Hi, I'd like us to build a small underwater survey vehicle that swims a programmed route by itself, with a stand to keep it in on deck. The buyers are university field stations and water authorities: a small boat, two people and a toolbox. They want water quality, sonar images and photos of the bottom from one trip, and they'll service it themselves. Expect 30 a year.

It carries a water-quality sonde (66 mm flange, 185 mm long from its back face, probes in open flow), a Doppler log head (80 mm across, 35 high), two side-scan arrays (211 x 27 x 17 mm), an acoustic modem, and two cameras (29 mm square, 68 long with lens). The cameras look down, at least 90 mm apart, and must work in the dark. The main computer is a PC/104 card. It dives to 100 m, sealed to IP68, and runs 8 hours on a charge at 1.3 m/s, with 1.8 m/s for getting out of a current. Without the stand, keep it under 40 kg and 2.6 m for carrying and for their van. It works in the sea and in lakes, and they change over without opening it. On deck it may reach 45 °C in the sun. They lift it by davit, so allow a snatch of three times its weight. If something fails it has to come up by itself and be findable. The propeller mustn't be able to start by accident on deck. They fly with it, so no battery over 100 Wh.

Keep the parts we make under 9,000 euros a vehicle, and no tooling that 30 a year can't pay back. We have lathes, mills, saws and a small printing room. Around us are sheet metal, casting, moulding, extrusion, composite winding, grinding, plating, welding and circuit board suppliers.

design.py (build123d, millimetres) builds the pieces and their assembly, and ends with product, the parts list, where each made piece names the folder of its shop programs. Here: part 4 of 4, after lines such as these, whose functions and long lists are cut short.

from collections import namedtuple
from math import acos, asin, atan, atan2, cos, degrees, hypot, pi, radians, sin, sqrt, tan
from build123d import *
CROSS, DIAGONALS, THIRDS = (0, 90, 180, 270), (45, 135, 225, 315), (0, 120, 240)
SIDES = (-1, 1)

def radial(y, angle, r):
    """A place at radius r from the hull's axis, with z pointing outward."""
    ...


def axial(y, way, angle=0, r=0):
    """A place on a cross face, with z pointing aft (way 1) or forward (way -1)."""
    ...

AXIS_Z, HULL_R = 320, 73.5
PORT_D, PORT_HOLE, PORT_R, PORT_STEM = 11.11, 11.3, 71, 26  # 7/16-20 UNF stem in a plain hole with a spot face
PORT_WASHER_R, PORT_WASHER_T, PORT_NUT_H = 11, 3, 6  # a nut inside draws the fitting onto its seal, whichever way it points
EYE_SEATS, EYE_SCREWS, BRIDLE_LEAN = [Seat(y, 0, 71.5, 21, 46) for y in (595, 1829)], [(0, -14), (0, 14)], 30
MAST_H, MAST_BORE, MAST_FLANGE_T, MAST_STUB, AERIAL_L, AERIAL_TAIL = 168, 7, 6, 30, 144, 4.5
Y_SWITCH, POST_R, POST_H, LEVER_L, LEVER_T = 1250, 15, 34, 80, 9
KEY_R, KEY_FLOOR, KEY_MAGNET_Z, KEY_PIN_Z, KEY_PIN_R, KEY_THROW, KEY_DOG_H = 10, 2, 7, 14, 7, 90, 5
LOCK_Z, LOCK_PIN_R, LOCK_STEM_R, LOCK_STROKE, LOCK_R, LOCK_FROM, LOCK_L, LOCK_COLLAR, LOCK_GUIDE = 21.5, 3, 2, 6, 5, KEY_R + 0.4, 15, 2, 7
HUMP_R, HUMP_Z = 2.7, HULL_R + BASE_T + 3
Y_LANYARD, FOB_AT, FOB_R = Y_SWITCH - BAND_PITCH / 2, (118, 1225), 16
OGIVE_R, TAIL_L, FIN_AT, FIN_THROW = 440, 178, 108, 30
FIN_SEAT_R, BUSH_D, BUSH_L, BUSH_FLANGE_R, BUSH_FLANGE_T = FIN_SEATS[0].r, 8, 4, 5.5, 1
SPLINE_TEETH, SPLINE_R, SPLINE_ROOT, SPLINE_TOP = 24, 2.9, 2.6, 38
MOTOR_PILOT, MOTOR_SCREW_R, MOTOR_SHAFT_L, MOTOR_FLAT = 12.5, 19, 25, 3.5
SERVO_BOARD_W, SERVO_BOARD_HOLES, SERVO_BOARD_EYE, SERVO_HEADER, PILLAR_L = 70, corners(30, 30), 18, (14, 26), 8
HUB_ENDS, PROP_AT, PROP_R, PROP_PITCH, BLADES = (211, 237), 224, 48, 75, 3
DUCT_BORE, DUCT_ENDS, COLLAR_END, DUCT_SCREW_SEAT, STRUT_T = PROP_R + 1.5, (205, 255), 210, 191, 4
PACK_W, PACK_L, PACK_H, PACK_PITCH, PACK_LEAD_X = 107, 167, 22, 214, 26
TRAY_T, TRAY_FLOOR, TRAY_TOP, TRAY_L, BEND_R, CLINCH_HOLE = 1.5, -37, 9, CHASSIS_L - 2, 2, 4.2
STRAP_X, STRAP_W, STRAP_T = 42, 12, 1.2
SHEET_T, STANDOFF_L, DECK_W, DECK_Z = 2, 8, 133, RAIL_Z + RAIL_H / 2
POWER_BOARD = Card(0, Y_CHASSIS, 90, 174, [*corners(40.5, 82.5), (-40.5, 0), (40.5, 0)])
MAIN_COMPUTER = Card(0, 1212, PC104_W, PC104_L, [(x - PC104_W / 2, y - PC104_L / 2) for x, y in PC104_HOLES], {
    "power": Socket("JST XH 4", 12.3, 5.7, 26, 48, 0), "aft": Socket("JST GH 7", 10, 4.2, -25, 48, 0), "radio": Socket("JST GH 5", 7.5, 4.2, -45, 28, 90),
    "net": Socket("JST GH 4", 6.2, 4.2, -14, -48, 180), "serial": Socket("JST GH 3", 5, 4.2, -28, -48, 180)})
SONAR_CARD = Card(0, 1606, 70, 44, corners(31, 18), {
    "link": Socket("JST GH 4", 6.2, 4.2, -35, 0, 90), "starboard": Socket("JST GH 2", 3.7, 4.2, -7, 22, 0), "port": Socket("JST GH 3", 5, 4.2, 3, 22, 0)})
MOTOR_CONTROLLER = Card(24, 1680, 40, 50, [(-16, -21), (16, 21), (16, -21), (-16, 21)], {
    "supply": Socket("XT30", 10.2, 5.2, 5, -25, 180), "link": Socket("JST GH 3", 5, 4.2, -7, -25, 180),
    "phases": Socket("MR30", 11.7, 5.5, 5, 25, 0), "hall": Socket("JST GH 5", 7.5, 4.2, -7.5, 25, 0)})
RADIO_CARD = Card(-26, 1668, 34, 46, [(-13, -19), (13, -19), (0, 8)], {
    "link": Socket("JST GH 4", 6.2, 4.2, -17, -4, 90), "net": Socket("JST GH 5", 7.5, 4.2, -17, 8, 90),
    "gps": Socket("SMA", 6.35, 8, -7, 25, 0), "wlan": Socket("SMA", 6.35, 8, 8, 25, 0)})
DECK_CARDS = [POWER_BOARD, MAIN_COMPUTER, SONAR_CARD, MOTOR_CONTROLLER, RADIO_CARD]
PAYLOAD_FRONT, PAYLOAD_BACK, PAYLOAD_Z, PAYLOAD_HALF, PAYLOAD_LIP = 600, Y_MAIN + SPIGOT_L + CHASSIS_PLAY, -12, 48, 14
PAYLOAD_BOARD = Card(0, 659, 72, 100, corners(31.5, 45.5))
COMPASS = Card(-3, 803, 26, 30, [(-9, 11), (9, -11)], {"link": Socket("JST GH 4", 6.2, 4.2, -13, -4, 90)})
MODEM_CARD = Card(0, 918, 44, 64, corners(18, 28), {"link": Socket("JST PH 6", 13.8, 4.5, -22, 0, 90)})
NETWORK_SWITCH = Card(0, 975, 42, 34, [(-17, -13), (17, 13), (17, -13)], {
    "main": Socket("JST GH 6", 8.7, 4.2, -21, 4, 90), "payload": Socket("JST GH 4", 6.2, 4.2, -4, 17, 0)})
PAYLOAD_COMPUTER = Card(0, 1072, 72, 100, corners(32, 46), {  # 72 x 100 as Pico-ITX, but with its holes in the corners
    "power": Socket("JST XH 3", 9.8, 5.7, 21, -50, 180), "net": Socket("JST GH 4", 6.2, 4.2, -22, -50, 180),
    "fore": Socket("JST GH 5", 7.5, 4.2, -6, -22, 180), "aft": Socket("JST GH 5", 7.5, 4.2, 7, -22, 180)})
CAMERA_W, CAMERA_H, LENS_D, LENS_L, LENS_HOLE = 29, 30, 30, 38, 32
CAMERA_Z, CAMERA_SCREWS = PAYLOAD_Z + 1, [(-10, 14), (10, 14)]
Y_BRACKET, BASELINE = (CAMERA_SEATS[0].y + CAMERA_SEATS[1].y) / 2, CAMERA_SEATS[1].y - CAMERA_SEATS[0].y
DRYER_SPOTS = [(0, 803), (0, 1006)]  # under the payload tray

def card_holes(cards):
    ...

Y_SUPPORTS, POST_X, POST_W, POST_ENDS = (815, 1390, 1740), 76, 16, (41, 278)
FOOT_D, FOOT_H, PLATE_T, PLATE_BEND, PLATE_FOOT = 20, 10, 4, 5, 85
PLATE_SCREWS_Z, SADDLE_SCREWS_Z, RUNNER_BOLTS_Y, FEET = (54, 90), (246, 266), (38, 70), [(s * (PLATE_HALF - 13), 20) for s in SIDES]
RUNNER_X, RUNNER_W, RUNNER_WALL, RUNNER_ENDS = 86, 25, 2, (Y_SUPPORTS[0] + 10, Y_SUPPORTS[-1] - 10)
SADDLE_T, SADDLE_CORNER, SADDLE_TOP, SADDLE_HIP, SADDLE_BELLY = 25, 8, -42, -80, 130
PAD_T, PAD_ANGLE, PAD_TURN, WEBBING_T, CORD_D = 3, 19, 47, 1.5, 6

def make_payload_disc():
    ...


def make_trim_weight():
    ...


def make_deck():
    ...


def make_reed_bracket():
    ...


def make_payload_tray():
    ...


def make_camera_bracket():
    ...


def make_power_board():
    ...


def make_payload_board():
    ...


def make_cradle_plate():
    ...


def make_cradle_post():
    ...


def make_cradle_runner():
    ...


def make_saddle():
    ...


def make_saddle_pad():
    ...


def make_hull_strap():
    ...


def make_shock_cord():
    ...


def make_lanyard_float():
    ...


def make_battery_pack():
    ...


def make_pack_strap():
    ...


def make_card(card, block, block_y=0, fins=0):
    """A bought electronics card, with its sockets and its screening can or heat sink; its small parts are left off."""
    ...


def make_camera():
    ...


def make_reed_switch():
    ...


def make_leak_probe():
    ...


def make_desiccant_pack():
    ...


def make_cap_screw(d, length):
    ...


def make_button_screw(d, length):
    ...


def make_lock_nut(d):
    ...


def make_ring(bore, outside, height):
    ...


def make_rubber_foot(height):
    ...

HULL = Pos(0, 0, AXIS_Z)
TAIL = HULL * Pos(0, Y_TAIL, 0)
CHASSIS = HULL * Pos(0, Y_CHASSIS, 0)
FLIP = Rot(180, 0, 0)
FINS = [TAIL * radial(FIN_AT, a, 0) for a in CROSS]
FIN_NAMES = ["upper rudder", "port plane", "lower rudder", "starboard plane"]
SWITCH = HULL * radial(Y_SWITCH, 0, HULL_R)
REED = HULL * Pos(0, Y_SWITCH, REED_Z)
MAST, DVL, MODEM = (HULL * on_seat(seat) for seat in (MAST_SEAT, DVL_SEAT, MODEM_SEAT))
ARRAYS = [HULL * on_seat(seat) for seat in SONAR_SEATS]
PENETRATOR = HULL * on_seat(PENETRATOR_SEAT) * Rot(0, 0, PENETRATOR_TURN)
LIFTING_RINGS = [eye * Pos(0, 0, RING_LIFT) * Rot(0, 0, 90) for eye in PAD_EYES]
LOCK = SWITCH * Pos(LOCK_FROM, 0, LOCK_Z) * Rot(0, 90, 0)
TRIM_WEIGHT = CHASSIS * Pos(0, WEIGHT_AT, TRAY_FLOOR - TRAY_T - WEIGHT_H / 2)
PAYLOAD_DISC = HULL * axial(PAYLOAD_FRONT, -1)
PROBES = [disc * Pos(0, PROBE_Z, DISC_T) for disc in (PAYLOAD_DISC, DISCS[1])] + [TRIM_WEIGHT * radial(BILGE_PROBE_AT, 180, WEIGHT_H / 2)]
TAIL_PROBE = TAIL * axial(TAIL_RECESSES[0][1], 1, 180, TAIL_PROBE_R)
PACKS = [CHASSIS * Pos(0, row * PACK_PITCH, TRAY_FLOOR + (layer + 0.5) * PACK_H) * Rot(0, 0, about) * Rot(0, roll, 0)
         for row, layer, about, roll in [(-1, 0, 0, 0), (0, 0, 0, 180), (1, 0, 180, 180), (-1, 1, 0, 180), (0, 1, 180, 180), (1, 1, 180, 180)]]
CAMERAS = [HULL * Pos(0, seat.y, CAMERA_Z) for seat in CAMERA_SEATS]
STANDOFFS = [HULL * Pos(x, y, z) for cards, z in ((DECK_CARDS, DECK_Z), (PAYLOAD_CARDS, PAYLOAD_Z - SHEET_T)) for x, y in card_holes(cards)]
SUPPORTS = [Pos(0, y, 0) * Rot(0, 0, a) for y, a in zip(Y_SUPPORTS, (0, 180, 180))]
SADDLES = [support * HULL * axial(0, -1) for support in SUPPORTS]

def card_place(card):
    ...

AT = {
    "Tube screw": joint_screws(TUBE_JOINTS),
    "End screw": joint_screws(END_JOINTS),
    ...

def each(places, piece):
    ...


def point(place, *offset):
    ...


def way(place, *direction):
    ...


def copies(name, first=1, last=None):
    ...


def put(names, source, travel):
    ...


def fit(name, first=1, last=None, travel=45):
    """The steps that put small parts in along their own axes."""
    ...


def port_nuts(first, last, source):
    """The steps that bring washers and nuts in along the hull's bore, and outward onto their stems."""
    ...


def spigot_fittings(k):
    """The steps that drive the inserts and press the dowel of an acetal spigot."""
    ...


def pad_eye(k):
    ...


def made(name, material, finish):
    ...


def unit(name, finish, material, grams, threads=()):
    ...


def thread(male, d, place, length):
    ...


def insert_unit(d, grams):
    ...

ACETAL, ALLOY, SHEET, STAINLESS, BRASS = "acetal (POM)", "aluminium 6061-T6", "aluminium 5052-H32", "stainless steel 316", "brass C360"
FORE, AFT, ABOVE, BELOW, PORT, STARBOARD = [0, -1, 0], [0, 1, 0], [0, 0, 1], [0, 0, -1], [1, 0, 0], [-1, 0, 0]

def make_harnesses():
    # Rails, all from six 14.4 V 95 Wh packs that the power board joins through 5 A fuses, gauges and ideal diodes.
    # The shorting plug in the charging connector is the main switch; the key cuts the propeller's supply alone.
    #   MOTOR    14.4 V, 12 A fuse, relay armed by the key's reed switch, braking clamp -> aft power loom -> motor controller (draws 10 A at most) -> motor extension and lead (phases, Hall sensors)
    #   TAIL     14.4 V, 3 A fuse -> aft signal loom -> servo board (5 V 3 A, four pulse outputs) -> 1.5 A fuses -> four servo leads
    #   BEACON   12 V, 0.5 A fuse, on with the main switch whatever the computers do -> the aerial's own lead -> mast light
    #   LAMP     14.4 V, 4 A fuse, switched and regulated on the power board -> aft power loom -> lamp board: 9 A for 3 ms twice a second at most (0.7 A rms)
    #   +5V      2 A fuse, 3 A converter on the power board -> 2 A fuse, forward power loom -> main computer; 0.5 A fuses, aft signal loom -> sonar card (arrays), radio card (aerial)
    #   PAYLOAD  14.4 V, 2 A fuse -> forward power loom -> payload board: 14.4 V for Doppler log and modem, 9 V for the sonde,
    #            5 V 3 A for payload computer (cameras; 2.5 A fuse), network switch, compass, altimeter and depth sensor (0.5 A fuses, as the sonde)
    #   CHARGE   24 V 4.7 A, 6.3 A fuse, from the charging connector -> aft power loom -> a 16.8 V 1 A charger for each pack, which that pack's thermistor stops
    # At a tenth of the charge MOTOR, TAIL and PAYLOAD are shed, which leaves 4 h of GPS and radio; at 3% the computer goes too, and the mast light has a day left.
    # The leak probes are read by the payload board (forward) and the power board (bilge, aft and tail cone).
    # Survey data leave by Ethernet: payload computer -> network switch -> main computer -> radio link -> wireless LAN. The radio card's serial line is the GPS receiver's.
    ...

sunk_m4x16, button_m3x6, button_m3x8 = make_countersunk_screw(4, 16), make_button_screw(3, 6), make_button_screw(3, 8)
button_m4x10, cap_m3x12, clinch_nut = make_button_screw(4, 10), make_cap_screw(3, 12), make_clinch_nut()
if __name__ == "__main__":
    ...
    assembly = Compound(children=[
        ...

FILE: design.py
        TRIM_WEIGHT * make_trim_weight(),  # Trim weight-1
        *each(AT["Weight screw"], button_m4x10),  # Weight screw
        *each(PACKS, make_battery_pack()),  # Battery pack
        *each([CHASSIS * Pos(s * STRAP_X, row * PACK_PITCH, TRAY_FLOOR + PACK_H - TRAY_T / 2) for row in (-1, 0, 1) for s in SIDES], make_pack_strap()),  # Pack strap
        CHASSIS * Pos(0, 0, DECK_Z) * make_deck(),  # Deck-1
        *each(AT["Deck screw"], button_m3x8),  # Deck screw
        *each(STANDOFFS, make_ring(3, CLINCH_HOLE, STANDOFF_L)),  # Standoff
        *each(AT["Board screw"], button_m3x6),  # Board screw
        card_place(POWER_BOARD) * make_power_board(),  # Power board-1
        card_place(MAIN_COMPUTER) * make_card(MAIN_COMPUTER, (60, 56, 20), -4, 10),  # Main computer-1
        card_place(SONAR_CARD) * make_card(SONAR_CARD, (44, 24, 6), -4),  # Sonar card-1
        card_place(MOTOR_CONTROLLER) * make_card(MOTOR_CONTROLLER, (36, 30, 14), 0, 6),  # Motor controller-1
        card_place(RADIO_CARD) * make_card(RADIO_CARD, (16, 18, 3), -6),  # Radio card-1
        HULL * Pos(0, Y_SWITCH, 0) * make_reed_bracket(),  # Reed bracket-1
        REED * make_reed_switch(),  # Reed switch-1
        HULL * Pos(0, (PAYLOAD_FRONT + PAYLOAD_BACK) / 2, 0) * make_payload_tray(),  # Payload tray-1
        PAYLOAD_DISC * make_payload_disc(),  # Payload disc-1
        *each(AT["Tab screw"], button_m4x10),  # Tab screw
        card_place(PAYLOAD_BOARD) * make_payload_board(),  # Payload board-1
        card_place(COMPASS) * make_card(COMPASS, (9, 9, 2)),  # Compass-1
        card_place(MODEM_CARD) * make_card(MODEM_CARD, (24, 44, 10)),  # Modem card-1
        card_place(NETWORK_SWITCH) * make_card(NETWORK_SWITCH, (20, 14, 4), -3),  # Network switch-1
        card_place(PAYLOAD_COMPUTER) * make_card(PAYLOAD_COMPUTER, (54, 50, 16), 16, 9),  # Payload computer-1
        HULL * Pos(0, Y_BRACKET, PAYLOAD_Z) * make_camera_bracket(),  # Camera bracket-1
        *each(AT["Bracket nut"], clinch_nut),  # Bracket nut
        *each(AT["Bracket screw"], button_m3x6),  # Bracket screw
        *each(CAMERAS, make_camera()),  # Camera
        *each(AT["Camera screw"], button_m3x6),  # Camera screw
        *each([*PROBES, TAIL_PROBE], make_leak_probe()),  # Leak probe
        *each(AT["Probe screw"], make_button_screw(3, 10)),  # Probe screw
        *each([HULL * Pos(x, y, PAYLOAD_Z - SHEET_T) * FLIP for x, y in DRYER_SPOTS], make_desiccant_pack()),  # Desiccant pack
        *each(AT["Lug nut"], clinch_nut),  # Lug nut
        *each(AT["Lug screw"], button_m3x8),  # Lug screw

        *each(SUPPORTS, make_cradle_plate()),  # Cradle plate
        *each([support * Pos(s * POST_X, POST_W / 2) for support in SUPPORTS for s in SIDES], make_cradle_post()),  # Cradle post
        *each([Pos(s * RUNNER_X, RUNNER_ENDS[0], FOOT_H + PLATE_T + RUNNER_W / 2) for s in SIDES], make_cradle_runner()),  # Cradle runner
        *each(SADDLES, make_saddle()),  # Saddle
        *each([saddle * Rot(0, 0, s * PAD_TURN) for saddle in SADDLES for s in SIDES], make_saddle_pad()),  # Saddle pad
        *each([support * Pos(x, y, FOOT_H) for support in SUPPORTS for x, y in FEET], make_rubber_foot(FOOT_H)),  # Rubber foot
        *each(AT["Plate screw"], make_button_screw(5, 16)),  # Plate screw
        *each(AT["Saddle screw"], make_cap_screw(5, 35)),  # Saddle screw
        *each(AT["Runner bolt"], make_cap_screw(5, 14)),  # Runner bolt
        *each(AT["Runner nut"], make_lock_nut(5)),  # Runner nut
        SADDLES[0] * make_hull_strap(),  # Hull strap-1
        *each([SADDLES[1] * Pos(0, 0, z) for z in (0.5, SADDLE_T - CORD_D - 0.5)], make_shock_cord()),  # Shock cord
        Pos(*FOB_AT, FOB_R) * axial(0, -1) * make_lanyard_float(),  # Lanyard float-1
    ])

    port_stem = [thread(True, PORT_D, Pos(), PORT_STEM)]
    motor = "brushless DC motor 57 x 75 with Hall sensors, 14.4 V 140 W, 2500 rpm, 0.45 N m"
    servo = "metal-geared digital servo 29 x 13, 5 V, 300:1, potentiometer, 0.45 N m stall"
    aerial = "GPS helix, 2.4 GHz dipole aerial and LED flasher 9 to 18 V 0.5 W, potted"
    plunger = "stainless index plunger with pull knob, pin 6, body 10, stroke 6, spring 6 to 15 N"
    eye = "folding pad eye with welded D-ring 5 x 25 x 30, working load 2 kN"
    pieces = {
        **made("Sonde guard", ACETAL, "black plastic"), **made("Nose cone", ACETAL, "black plastic"), **made("Doppler section", ACETAL, "black plastic"),
        **made("Camera section", ALLOY, "#f0b020 paint"), **made("Middle section", ACETAL, "black plastic"), **made("Main tube", ALLOY, "#e4e8f0 paint"),
        **made("Aft section", ACETAL, "#e4e8f0 plastic"), **made("Tail cone", ALLOY, "black anodised"), **made("Nose weight", BRASS, "brass"),
        **made("Window", "acrylic", "clear"), **made("Window retainer", ACETAL, "black plastic"), **made("Lamp heat sink", ALLOY, "aluminium"),
        **made("Mast foot", ALLOY, "black anodised"), **made("Mast", "PA12", "black plastic"),
        **made("Switch base", "PA12", "black plastic"), **made("Switch key", "PA12", "white plastic"),
        **made("Fin", "PA12", "grey plastic"), **made("Fin stock", STAINLESS, "stainless steel"), **made("Fin coupler", STAINLESS, "stainless steel"),
        **made("Fin tiller", STAINLESS, "stainless steel"), **made("Seal backing ring", STAINLESS, "stainless steel"), **made("Port washer", "PA12", "white plastic"),
        **made("Keel track", "aluminium 6063-T6", "black anodised"), **made("Keel weight", STAINLESS, "dark grey paint"), **made("Chassis bulkhead", ALLOY, "aluminium"),
        **made("Fin bush", ACETAL, "white plastic"), **made("Servo carrier", ALLOY, "aluminium"), **made("Motor mount", ALLOY, "aluminium"),
        **made("Shaft coupling", STAINLESS, "stainless steel"), **made("Propeller shaft", STAINLESS, "stainless steel"),
        **made("Stern tube", ALLOY, "black anodised"), **made("Bearing cap", SHEET, "aluminium"),
        **made("Duct", "PA12", "black plastic"), **made("Propeller", "PA12", "black plastic"),
        **made("Chassis disc", ACETAL, "white plastic"), **made("Payload disc", ACETAL, "white plastic"), **made("Chassis rail", ALLOY, "aluminium"),
        **made("Battery tray", SHEET, "aluminium"), **made("Trim weight", BRASS, "brass"), **made("Deck", SHEET, "aluminium"),
        **made("Reed bracket", SHEET, "aluminium"), **made("Payload tray", SHEET, "aluminium"), **made("Camera bracket", SHEET, "aluminium"),
        **made("Power board", "FR4", "green"), **made("Payload board", "FR4", "green"), **made("Servo board", "FR4", "green"), **made("Lamp board", "FR4", "white"),
        **made("Cradle plate", SHEET, "grey paint"), **made("Cradle post", ALLOY, "grey paint"), **made("Cradle runner", "aluminium 6063-T6", "grey paint"),
        **made("Saddle", "PVC", "grey plastic"), **made("Saddle pad", "rubber EPDM", "black rubber"),

        "Sonde": unit("multi-parameter water-quality sonde, 9 V 0.5 W, TTL serial", "dark grey plastic", "PVC", 450),
        "Doppler head": unit("Doppler velocity log 600 kHz, 10 to 30 V 3 W, TTL serial", "black plastic", ACETAL, 420),
        "Modem transducer": unit("acoustic modem transducer 25 kHz, potted", "black rubber", "PVC", 220),
        "Side-scan array": unit("side-scan sonar transducer 450 kHz, potted", "black plastic", "PVC", 240),
        "Altimeter": unit("acoustic altimeter 500 kHz, 5 V 0.5 W, 7/16-20 stem", "black plastic", STAINLESS, 55, port_stem),
        "Depth sensor": unit("pressure sensor 14 bar, 5 V, 7/16-20 stem", "stainless steel", STAINLESS, 22, port_stem),
        "Penetrator": unit("right-angle moulded cable penetrator 7/16-20", "black plastic", STAINLESS, 30, port_stem),
        "Charging connector": unit("four-pole wet-mate bulkhead connector 7/16-20, 10 A, with shorting plug and blanking plug", "black plastic", STAINLESS, 35, port_stem),
        "Vacuum plug": unit("vacuum test port 7/16-20 with cap", "stainless steel", STAINLESS, 28, port_stem),
        "Relief valve": unit("pressure relief valve 7/16-20, opens outward at 0.3 bar", "stainless steel", STAINLESS, 32, port_stem),
        "Port nut": unit("thin lock nut 7/16-20 UNF", "stainless steel", STAINLESS, 8, [thread(False, PORT_D, Pos(0, 0, PORT_NUT_H), PORT_NUT_H)]),
        "Anode": unit("zinc button anode 20 x 6", "zinc", "zinc", 12), "Track washer": unit("nylon washer ISO 7093 M4", "black plastic", "PA6", 0.1),
        "Hull band": {**unit("nylon-coated stainless band clamp 12.7 x 0.8 with buckle, 4 kN", "stainless steel", STAINLESS, 42), "flexible": True},
        "Pad eye": unit(eye, "stainless steel", STAINLESS, 22), "Lifting ring": unit(eye, "stainless steel", STAINLESS, 18),
        "Lock body": unit(plunger, "stainless steel", STAINLESS, 8), "Lock pin": unit(plunger, "stainless steel", STAINLESS, 17),
        **{f"{name} insert": insert_unit(4, 1.2) for name in ("Joint", "Pad eye", "Track")}, "Tube anode insert": insert_unit(3, 0.5),
        "Aerial": unit(aerial, "black plastic", "PVC", 35), "Mast light": unit(aerial, "clear", "PC", 2),
        "Servo case": unit(servo, "black plastic", "PA6-GF30", 22), "Servo output": unit(servo, "steel", "steel C45", 2, [thread(False, 3, Pos(0, 0, SPLINE_TOP), 7)]),
        "Motor stator": unit(motor, "black paint", ALLOY, 720, [thread(False, 4, axial(0, 1, a, MOTOR_SCREW_R), 9) for a in DIAGONALS]),
        "Motor rotor": unit(motor, "steel", "stainless steel 420", 240),
        "Battery pack": unit("lithium-ion battery pack 14.4 V 95 Wh with protection circuit and thermistor", "blue plastic", "ABS", 680),
        "Pack strap": {**unit("hook-and-loop cinch strap 12 mm", "black fabric", "fabric", 4), "flexible": True},
        "Main computer": unit("PC/104 computer with solid-state disk, two Ethernet ports, watchdog and serial expander, 5 V 5 W", "green plastic", "FR4", 180),
        "Payload computer": unit("Pico-ITX computer with solid-state disk, 5 V 6 W", "green plastic", "FR4", 150),
        "Sonar card": unit("side-scan sonar card, 5 V 1.5 W", "blue plastic", "FR4", 30),
        "Motor controller": unit("brushless motor controller 10 to 30 V, 12 A, 25 A peak, its supply current limited to 10 A", "red plastic", "FR4", 55),
        "Radio card": unit("serial GPS receiver and wireless LAN bridge with 100 Mbit/s Ethernet, 5 V 1.5 W", "blue plastic", "FR4", 18),
        "Compass": unit("tilt-compensated compass and gyro module, 5 V 0.2 W", "blue plastic", "FR4", 5),
        "Modem card": unit("acoustic modem card 25 kHz, 12 to 24 V 1 W", "green plastic", "FR4", 45),
        "Network switch": unit("Ethernet switch module, 5 V 0.5 W", "black plastic", "FR4", 12),
        "Camera": unit("1.4 megapixel camera with 8 mm C-mount lens, 5 V 1.5 W", "black paint", ALLOY, 130,
                       [thread(False, 3, Pos(CAMERA_W / 2, y, z) * Rot(0, 90, 0), 5) for y, z in CAMERA_SCREWS]),
        "Reed switch": unit("flange-mount reed switch 0.5 A", "black plastic", "ABS", 4),
        "Leak probe": unit("water leak probe", "white plastic", "ABS", 2),
        "Desiccant pack": unit("silica gel desiccant cassette 10 g", "orange plastic", "PP", 15),
        "Pillar": unit("male-female hexagon spacer M3x8", "brass", BRASS, 2, [thread(True, 3, Pos(), 6), thread(False, 3, Pos(0, 0, PILLAR_L), 6)]),
        "Lip seal": unit("spring-loaded shaft seal DIN 3760 8x24x7, 10 bar", "black rubber", "rubber NBR", 3),
        "Hull strap": {**unit("cam-buckle webbing strap 25 mm", "#8a4a1c fabric", "fabric", 50), "flexible": True},
        "Shock cord": {**unit("shock cord loop 6 mm", "dark grey rubber", "rubber EPDM", 18), "flexible": True},
        "Lanyard float": unit("lanyard float 32 x 60", "black plastic", "PVC", 12),
        "Rubber foot": {"bought": "FOOT 20x10"},
        "Key magnet": {"bought": "MAGNET 6x12"},  # along the reed when the lever points aft, across it when safe
        "Bearing inner ring": {"bought": "BEARING 608"}, "Bearing outer ring": {"bought": "BEARING 608"},
        # The end rings are AS568-248, 120.24 x 3.53, named and drawn as stretched on their spigots
        **{f"{name} O-ring": {"bought": f"ORING {size}", "material": "rubber NBR"} for name, size in {
            "Tube": "133x3.53", "End": "121x3.53", "Neck": "12.5x2", "Port": "13x1.5", "Window": "50x2", "Aerial": "6.5x1.5", "Stock": "4.7x1.8", "Stern": "32.5x2"}.items()},
        # Screws that go into metal in the tail, on the fins and on the chassis are set with medium thread locker
        # Wetted screws that touch aluminium are bedded in insulating PTFE paste, all but those of the anodes
        **{name: {"bought": standard, "material": STAINLESS, "finish": "stainless steel"} for standard, names in {
            "ISO10642 M4x12": ["Tube screw", "Pad eye screw"], "ISO10642 M4x18": ["End screw"], "ISO10642 M4x16": ["Guard screw", "Mount screw", "Motor screw", "Keel screw"],
            "ISO10642 M4x20": ["Disc screw"], "ISO10642 M3x12": ["Tray screw"],
            "ISO4762 M2x6": ["Servo screw"], "ISO4762 M2.5x6": ["Fin screw"], "ISO4762 M2.5x8": ["Cap screw"], "ISO4762 M3x10": ["Carrier screw"],
            "ISO4762 M3x12": ["Sonde screw", "Mast screw"], "ISO4762 M3x20": ["Duct screw"], "ISO4762 M4x20": ["Transducer screw", "Chassis screw"],
            "ISO4762 M5x35": ["Saddle screw"], "ISO4762 M5x14": ["Runner bolt"], "ISO4762 M5x60": ["Nose screw"],
            "ISO7380 M3x6": ["Lamp screw", "Pillar screw", "Board screw", "Bracket screw", "Camera screw", "Coupler screw"], "ISO7380 M3x8": ["Deck screw", "Lug screw", "Anode screw"],
            "ISO7380 M3x12": ["Tube anode screw"], "ISO7380 M4x20": ["Track screw"], "ISO4032 M4": ["Keel nut"], "ISO7089 M3": ["Coupler washer"],
            "ISO7380 M3x10": ["Probe screw"], "ISO7380 M3x20": ["Window screw"], "ISO7380 M4x10": ["Weight screw", "Tab screw"], "ISO7380 M5x16": ["Plate screw"],
            "ISO4026 M4x5": ["Set screw"], "ISO7040 M6": ["Propeller nut"], "ISO7040 M5": ["Runner nut"], "ISO7089 M6": ["Propeller washer"],
            "ISO2338 4x8": ["Key pin"], "ISO2338 4x10": ["Joint dowel"], "ISO2338 3x10": ["Dowel", "Crank pin"], "ISO2338 3x12": ["Coupling pin"], "ISO2338 3x20": ["Propeller pin"],
            "DIN6799 6": ["Shaft clip"], "CLINCH M3": ["Tray nut", "Bracket nut", "Lug nut"], "STANDOFF M3x8": ["Standoff"],
        }.items() for name in names},
    }

    deck_posts = len(card_holes(DECK_CARDS))
    pressed = {  # clinch nuts and standoffs are drawn at their holes' size, as they hold by the sheet that flows into their undercuts
        "Deck-1": copies("Standoff", 1, deck_posts) + copies("Bracket nut", 1, 2),
        "Payload tray-1": copies("Standoff", deck_posts + 1) + copies("Bracket nut", 3) + copies("Lug nut", 3),
        "Reed bracket-1": copies("Lug nut", 1, 2), "Battery tray-1": copies("Tray nut"), "Tail cone-1": [*copies("Fin bush"), "Joint dowel-6"],
        "Nose cone-1": ["Joint dowel-1"], "Doppler section-1": ["Joint dowel-2"], "Middle section-1": copies("Joint dowel", 3, 4), "Aft section-1": ["Joint dowel-5"],
        "Motor mount-1": copies("Dowel"), "Stern tube-1": copies("Lip seal"),
        "Propeller shaft-1": ["Coupling pin-1", *copies("Bearing inner ring", 1, 2)], **{crank: [pin] for crank, pin in zip(copies("Fin coupler"), copies("Crank pin"))},
    }
    joins = [
        *[[copy, host, "press"] for host, guests in pressed.items() for copy in guests],
        ["Aerial-1", "Mast foot-1", "glue"], ["Mast-1", "Mast foot-1", "glue"], ["Leak probe-4", "Tail cone-1", "glue"],
        *[[tiller, stock, "weld"] for tiller, stock in zip(copies("Fin tiller"), copies("Fin stock"))],
        *[[band, held, "clamp"] for band in copies("Hull band", 1, 2) for held in ("Main tube-1", "Switch base-1")],
        *[[pin, "Switch base-1", "glue"] for pin in (*copies("Key pin"), "Lock body-1")], ["Key magnet-1", "Switch key-1", "glue"],
        *[[f"Pack strap-{k + 1}", held, "tie"] for k in range(6) for held in ("Battery tray-1", f"Battery pack-{k // 2 + 1}", f"Battery pack-{k // 2 + 4}")],
        *[[f"Saddle pad-{k + 1}", f"Saddle-{k // 2 + 1}", "glue"] for k in range(6)], *[[f"Rubber foot-{k + 1}", f"Cradle plate-{k // 2 + 1}", "glue"] for k in range(6)],
        ["Hull strap-1", "Saddle-1", "tie"], ["Hull strap-1", "Camera section-1", "tie"],
        *[[cord, held, "tie"] for cord in copies("Shock cord", 1, 2) for held in ("Saddle-2", "Main tube-1")],
    ]

    fin_ways = list(enumerate(map(way, FINS), 1))
    order = [
        {"put": copies("Cradle runner", 1, 2)}, put("Cradle plate-1", FORE, 100), put("Cradle plate-2", AFT, 440), put("Cradle plate-3", AFT, 100), *fit("Runner bolt"), *fit("Runner nut"),
        put(copies("Rubber foot", 1, 6), BELOW, 20), put(copies("Cradle post", 1, 6), ABOVE, 140), *fit("Plate screw"),
        put("Saddle-1", FORE, 40), put(copies("Saddle", 2, 3), AFT, 40), *fit("Saddle screw"), put(copies("Saddle pad", 1, 6), ABOVE, 80),

        {"group": "shaft", "steps": [{"put": ["Propeller shaft-1"]}, put(["Bearing inner ring-1", "Bearing outer ring-1"], FORE, 90), put("Shaft clip-1", STARBOARD, 20),
                                     put("Coupling pin-1", ABOVE, 20)]},
        {"group": "stern gear", "steps": [
            {"put": ["Stern tube-1"]}, put("@shaft", FORE, 115), put("Bearing cap-1", FORE, 85), *fit("Cap screw", travel=90),
            put(["Bearing inner ring-2", "Bearing outer ring-2"], AFT, 70), *[put(f"{name}-{k}", AFT, 65) for k in (1, 2) for name in ("Seal backing ring", "Lip seal")],
            *[put(ring, FORE, 115) for ring in copies("Stern O-ring")]]},
        *[{"group": f"crank {k}", "steps": [{"put": [f"Fin coupler-{k}"]}, *fit("Crank pin", k, k)]} for k, _ in fin_ways],
        *[{"group": f"stock {k}", "steps": [{"put": [f"Fin tiller-{k}"]}, *fit("Fin stock", k, k)]} for k, _ in fin_ways],
        {"group": "drive unit", "steps": [
            {"put": ["Motor mount-1"]}, *fit("Dowel", travel=95), put(["Motor stator-1", "Motor rotor-1"], FORE, 110), *fit("Motor screw"),
            put("Shaft coupling-1", AFT, 30), *fit("Set screw"), put("Servo carrier-1", AFT, 50), *fit("Carrier screw", travel=90),
            *[put([f"Servo case-{k}", f"Servo output-{k}"], out, 60) for k, out in fin_ways], *fit("Servo screw"),
            *[put(f"@crank {k}", out, 20) for k, out in fin_ways], *fit("Coupler washer"), *fit("Coupler screw"),
            *fit("Pillar"), put("Servo board-1", FORE, 20), *fit("Pillar screw")]},
        {"group": "tail", "steps": [
            {"put": ["Tail cone-1"]}, *fit("Joint dowel", 6), {"put": ["Leak probe-4"], "path": [[0, 8, 0], [0, 0, 45], [0, -70, 0]]},
            *[{"put": [f"Fin bush-{k}"], "path": [[-12 * v for v in out], [0, -160, 0]]} for k, out in fin_ways],
            *fit("Stock O-ring", 1, 4), *fit("Stock O-ring", 5), *fit("Fin bush", 5),
            *[{"put": [f"@stock {k}"], "path": [[-45 * v for v in out], [0, -165, 0]]} for k, out in fin_ways], *fit("Fin"), *fit("Fin screw"),
            put("@stern gear", AFT, 125), put("Duct-1", AFT, 75), *fit("Duct screw", travel=90),
            {"put": ["Propeller pin-1"], "path": [[0, 0, 18], [0, 50, 0]]}, put("Propeller-1", AFT, 55), put("Propeller washer-1", AFT, 25), put("Propeller nut-1", AFT, 25),
            put("@drive unit", FORE, 170), *fit("Mount screw"), *[put(ring, FORE, 50) for ring in copies("End O-ring", 3)]]},
        {"group": "aerial", "steps": [{"put": ["Aerial-1", "Mast light-1"]}, *fit("Aerial O-ring", 1, 1), *fit("Aerial O-ring", 2)]},
        {"group": "mast", "steps": [{"put": ["Mast foot-1"]}, put("@aerial", ABOVE, 50), put("Mast-1", ABOVE, 190), *fit("Neck O-ring", 3, 3)]},
        *[{"group": f"array {k}", "steps": [{"put": [f"Side-scan array-{k}"]}, *fit("Neck O-ring", k + 3, k + 3)]} for k in (1, 2)],
        {"group": "lamp", "steps": [{"put": ["Lamp heat sink-1"]}, put("Lamp board-1", BELOW, 15), *fit("Lamp screw")]},
        {"group": "reed", "steps": [{"put": ["Reed bracket-1"]}, *fit("Lug nut", 1, 2), put("Reed switch-1", ABOVE, 15), *fit("Lug screw", 1, 2)]},
        {"group": "deck", "steps": [
            {"put": ["Deck-1"]}, put(copies("Standoff", 1, deck_posts), BELOW, 15), *fit("Bracket nut", 1, 2),
            put(["Power board-1", "Main computer-1", "Sonar card-1", "Motor controller-1", "Radio card-1"], ABOVE, 20), *fit("Board screw", 1, deck_posts),
            put("@reed", ABOVE, 50), *fit("Bracket screw", 1, 2)]},
        {"group": "stereo pair", "steps": [{"put": ["Camera bracket-1"]}, put(copies("Camera", 1, 2), STARBOARD, 20), *fit("Camera screw")]},
        {"group": "payload tray", "steps": [
            {"put": ["Payload tray-1"]}, put(copies("Standoff", deck_posts + 1), BELOW, 25), *fit("Bracket nut", 3), *fit("Lug nut", 3),
            put(copies("Desiccant pack", 1, 2), BELOW, 25), *fit("Lug screw", 3, 4), put("Payload disc-1", FORE, 20), *fit("Tab screw", 1, 2),
            put("Leak probe-1", FORE, 15), *fit("Probe screw", 1, 1)]},
        {"group": "chassis", "steps": [
            {"put": ["Battery tray-1"]}, *[{"put": [nut], "path": [[6 * v for v in way(place)], [0, 0, 20]]} for nut, place in zip(copies("Tray nut"), AT["Tray nut"])],
            put("Chassis rail-1", PORT, 20), put("Chassis rail-2", STARBOARD, 20), *fit("Tray screw"), put("Trim weight-1", BELOW, 20), *fit("Weight screw", travel=65),
            put("Chassis disc-1", FORE, 20), put("Chassis bulkhead-1", AFT, 20), *fit("Disc screw"), put("Leak probe-2", AFT, 15), put("Leak probe-3", BELOW, 15), *fit("Probe screw", 2),
            put(copies("Battery pack", 1, 3), ABOVE, 110), put(copies("Battery pack", 4, 6), ABOVE, 90), {"put": copies("Pack strap", 1, 6), "in_place": "threaded"},
            put("@deck", ABOVE, 65), *fit("Deck screw", travel=70), put("@payload tray", FORE, 20), *fit("Tab screw", 3),
            put(["Payload board-1", "Compass-1", "Modem card-1", "Network switch-1", "Payload computer-1"], ABOVE, 80), *fit("Board screw", deck_posts + 1, travel=85),
            put("@stereo pair", ABOVE, 125), *fit("Bracket screw", 3, travel=90)]},
        {"group": "key", "steps": [{"put": ["Switch key-1"]}, put("Key magnet-1", PORT, 90)]},
        {"group": "keel track", "steps": [{"put": ["Keel track-1"]}, *[put(nut, FORE, 900) for nut in copies("Keel nut")[::-1]]]},
        {"group": "Doppler log", "steps": [{"put": ["Doppler head-1"]}, *fit("Neck O-ring", 2, 2)]},
        {"group": "Doppler section", "steps": [
            {"put": ["Doppler section-1"]}, *spigot_fittings(2), *pad_eye(1), *fit("Port O-ring", 1, 3), put("Altimeter-1", BELOW, 30), put("Depth sensor-1", PORT, 30),
            put("Penetrator-1", way(PENETRATOR), 40), *port_nuts(1, 3, AFT),
            put("@Doppler log", BELOW, 30), put("Modem transducer-1", ABOVE, 20), *fit("Transducer screw", 1, 6, 60), *[put(ring, AFT, 25) for ring in copies("Tube O-ring", 1, 2)]]},
        {"group": "sonde", "steps": [{"put": ["Sonde-1"]}, *fit("Neck O-ring", 1, 1)]},
        {"group": "nose", "steps": [{"put": ["Nose cone-1"]}, *spigot_fittings(1), put("Nose weight-1", AFT, 200), *fit("Nose screw", travel=210),
                                    put("@sonde", FORE, 20), *fit("Sonde screw", travel=200), put("Sonde guard-1", FORE, 215), *fit("Guard screw"),
                                    *[put(ring, AFT, 25) for ring in copies("End O-ring", 1, 2)]]},
        {"group": "middle section", "steps": [{"put": ["Middle section-1"]}, *spigot_fittings(3), *spigot_fittings(4), *fit("Track insert", 1, 2),
                                              *[step for k in range(3, 7) for step in fit("Tube O-ring", k, k)]]},
        {"group": "vehicle", "steps": [
            {"put": ["Aft section-1"]}, *spigot_fittings(5), *fit("Tube anode insert"), *fit("Track insert", 3), *pad_eye(2),
            *[put(ring, FORE, 25) for ring in copies("Tube O-ring", 7)], put("@mast", ABOVE, 25), *fit("Mast screw", travel=200),
            *fit("Port O-ring", 4), put(["Charging connector-1", "Vacuum plug-1"], ABOVE, 30), put("Relief valve-1", PORT, 30), *port_nuts(4, 6, AFT),
            *[put(f"@array {k}", way(place), 40) for k, place in enumerate(ARRAYS, 1)], *fit("Transducer screw", 7),
            put("@lamp", BELOW, 40), *fit("Window O-ring", 3), *fit("Window", 3), *fit("Window retainer", 3), *fit("Window screw", 9),
            put("@chassis", FORE, 30), *fit("Chassis screw"),  # the aft looms are laid now, through the aft section's open end
            put("Main tube-1", FORE, 1230), *fit("Tube screw", 19), put("@middle section", FORE, 565), *fit("Tube screw", 13, 18),
            put("Camera section-1", FORE, 400), *fit("Tube screw", 7, 12),
            *fit("Window O-ring", 1, 2), *fit("Window", 1, 2), *fit("Window retainer", 1, 2), *fit("Window screw", 1, 8),
            put("@Doppler section", FORE, 100), *fit("Tube screw", 1, 6), put("@nose", FORE, 50), *fit("End screw", 1, 6),
            put("@tail", AFT, 140), *fit("End screw", 7),  # the tail closes the hull: it is plugged while it stands off, and then pushed home
            put("Switch base-1", ABOVE, 20), {"put": copies("Hull band", 1, 2), "in_place": "wound"},
            put("@key", ABOVE, 45), *fit("Key pin"), put(["Lock body-1", "Lock pin-1"], PORT, 85),
            *fit("Track washer"), put("@keel track", BELOW, 40), *fit("Track screw"), *fit("Keel weight"), *fit("Keel screw"),
            *fit("Anode"), *fit("Anode screw"), *fit("Tube anode screw")]},
        put("@vehicle", ABOVE, 120), {"put": ["Hull strap-1", *copies("Shock cord", 1, 2)], "in_place": "tied"}, put("Lanyard float-1", PORT, 50),
    ]

    product = {
        "name": "Portable survey AUV on its deck cradle",
        "yearly": 30,
        "pieces": pieces,
        "bodies": {
            "hull": ["Main tube-1"],
            **{name: [f"{piece}-{k}" for piece in ("Fin", "Fin stock", "Fin screw", "Fin tiller", "Crank pin", "Fin coupler", "Coupler washer", "Coupler screw", "Servo output")]
               for k, name in enumerate(FIN_NAMES, 1)},
            "propeller": ["Propeller-1", "Propeller shaft-1", "Propeller pin-1", "Propeller washer-1", "Propeller nut-1", "Shaft clip-1", "Coupling pin-1",
                          "Shaft coupling-1", "Set screw-1", "Motor rotor-1", *copies("Bearing inner ring", 1, 2)],
            "key": ["Switch key-1", "Key magnet-1"], "lock pin": ["Lock pin-1"], **{f"lifting ring {k}": [f"Lifting ring-{k}"] for k in (1, 2)},
        },
        "joins": joins,
        "joints": [
            *[{"name": name, "type": "hinge", "on": "hull", "moves": name, "at": point(fin, 0, 0, FIN_SEAT_R), "axis": way(fin), "range": [-FIN_THROW, FIN_THROW]}
              for name, fin in zip(FIN_NAMES, FINS)],
            {"name": "propeller", "type": "hinge", "on": "hull", "moves": "propeller", "at": point(TAIL, 0, PROP_AT, 0), "axis": AFT},
            {"name": "arming key", "type": "hinge", "on": "hull", "moves": "key", "at": point(SWITCH, 0, 0, KEY_PIN_Z), "axis": ABOVE, "range": [0, KEY_THROW],
             "after": {"key lock": LOCK_STROKE}, "holds_by": ["Lock pin-1", "Switch key-1"]},
            {"name": "key lock", "type": "slide", "on": "hull", "moves": "lock pin", "at": point(LOCK), "axis": PORT, "range": [0, LOCK_STROKE]},
            *[{"name": f"lifting ring {k}", "type": "hinge", "on": "hull", "moves": f"lifting ring {k}", "at": point(ring), "axis": PORT,
               "range": [0, 180], "slack": True, "holds_by": "hand"} for k, ring in enumerate(LIFTING_RINGS, 1)],
        ],
        "stops": [*[{"joint": "arming key", "at": angle, "between": ["Switch key-1", "Switch base-1"]} for angle in (0, KEY_THROW)],
                  *[{"joint": "key lock", "at": end, "between": ["Lock pin-1", "Lock body-1"]} for end in (0, LOCK_STROKE)]],
        "drives": [
            *[{"joint": name, "by": [f"Servo case-{k}", f"Servo output-{k}"], "rated": 0.15, "peak": 0.45, "speed": 330, "brake": False} for k, name in enumerate(FIN_NAMES, 1)],
            {"joint": "propeller", "by": ["Motor stator-1", "Motor rotor-1"], "rated": 0.45, "peak": 1.0, "speed": 15000, "brake": False},
        ],
        "balances": True,
        "cables": [{"d": 5, "finish": "grey fabric", "through": [  # deck lanyard, unhitched before launch
            ["hull", point(HULL, 0, Y_LANYARD, HUMP_Z), AFT], ["hull", point(HULL * radial(Y_LANYARD + 24, 28, HULL_R + 5)), [0.8, 0.4, -0.45]],
            ["hull", point(HULL * radial(Y_SWITCH + 16, 90, HULL_R + 4)), BELOW], ["hull", [FOB_AT[0], Y_SWITCH + 10, 70], BELOW], ["hull", [*FOB_AT, FOB_R], FORE]]}],
        "harnesses": make_harnesses(),
        "order": order,
        "show": [
            {"move": {"key lock": LOCK_STROKE}, "seconds": 0.3}, {"move": {"arming key": KEY_THROW}, "seconds": 0.6}, {"move": {"key lock": 0}, "seconds": 0.2},
            {"move": {"propeller": -720, "port plane": FIN_THROW, "starboard plane": -FIN_THROW}, "seconds": 1.2, "steady": True},
            {"move": {"propeller": -1440, "port plane": -FIN_THROW, "starboard plane": FIN_THROW}, "seconds": 1.2, "steady": True},
            {"move": {"propeller": -2160, "port plane": 0, "starboard plane": 0, "upper rudder": FIN_THROW, "lower rudder": -FIN_THROW}, "light": True, "seconds": 1.2, "steady": True},
            {"move": {"propeller": -2880, "upper rudder": -FIN_THROW, "lower rudder": FIN_THROW}, "seconds": 1.2, "steady": True},
            {"move": {"propeller": -3240, "upper rudder": 0, "lower rudder": 0}, "seconds": 0.7},
        ],
        # The mass is an estimate: the vehicle displaces 34.55 kg of seawater and is trimmed level to float by 0.3 kg; the cradle adds 4 kg.
        # 70 W is the mean of a survey at 1.3 m/s, and empties the packs in 8 h; the survey is ended at 7.3 h, with a tenth left for being found.
        "spec": {"grams": 38000, "size": [2300, None, None], "volts": 14.4, "watts": 70, "run_hours": 8, "ip": 68,
                 # Thrust, three times the weight on the bridle's two legs, and a hand's push on what stands out; the 10 bar of the sea at 100 m act from outside and aren't listed
                 "loads": [{"on": "Propeller-1", "newtons": 55, "way": FORE, "at": point(TAIL, 0, HUB_ENDS[1], 8)},
                           *[{"on": f"Lifting ring-{k}", "newtons": round(1000 / 2 / cos(radians(BRIDLE_LEAN))), "way": way(Rot(s * BRIDLE_LEAN, 0, 0)), "at": point(ring)}
                             for k, (s, ring) in enumerate(zip(SIDES, LIFTING_RINGS), 1)],
                           {"on": "Mast-1", "newtons": 100, "way": PORT, "at": point(MAST, 0, 0, MAST_H)},
                           {"on": "Duct-1", "newtons": 150, "way": ABOVE, "at": point(TAIL, 0, PROP_AT, -DUCT_BORE - 5)},
                           {"on": "Switch key-1", "newtons": 150, "way": FORE, "at": point(SWITCH, LEVER_L - 10, 0, POST_H + LEVER_T / 2)},
                           {"on": "Fin-2", "newtons": 100, "way": ABOVE, "at": point(FINS[1], 0, 0, 90)}]},
    }
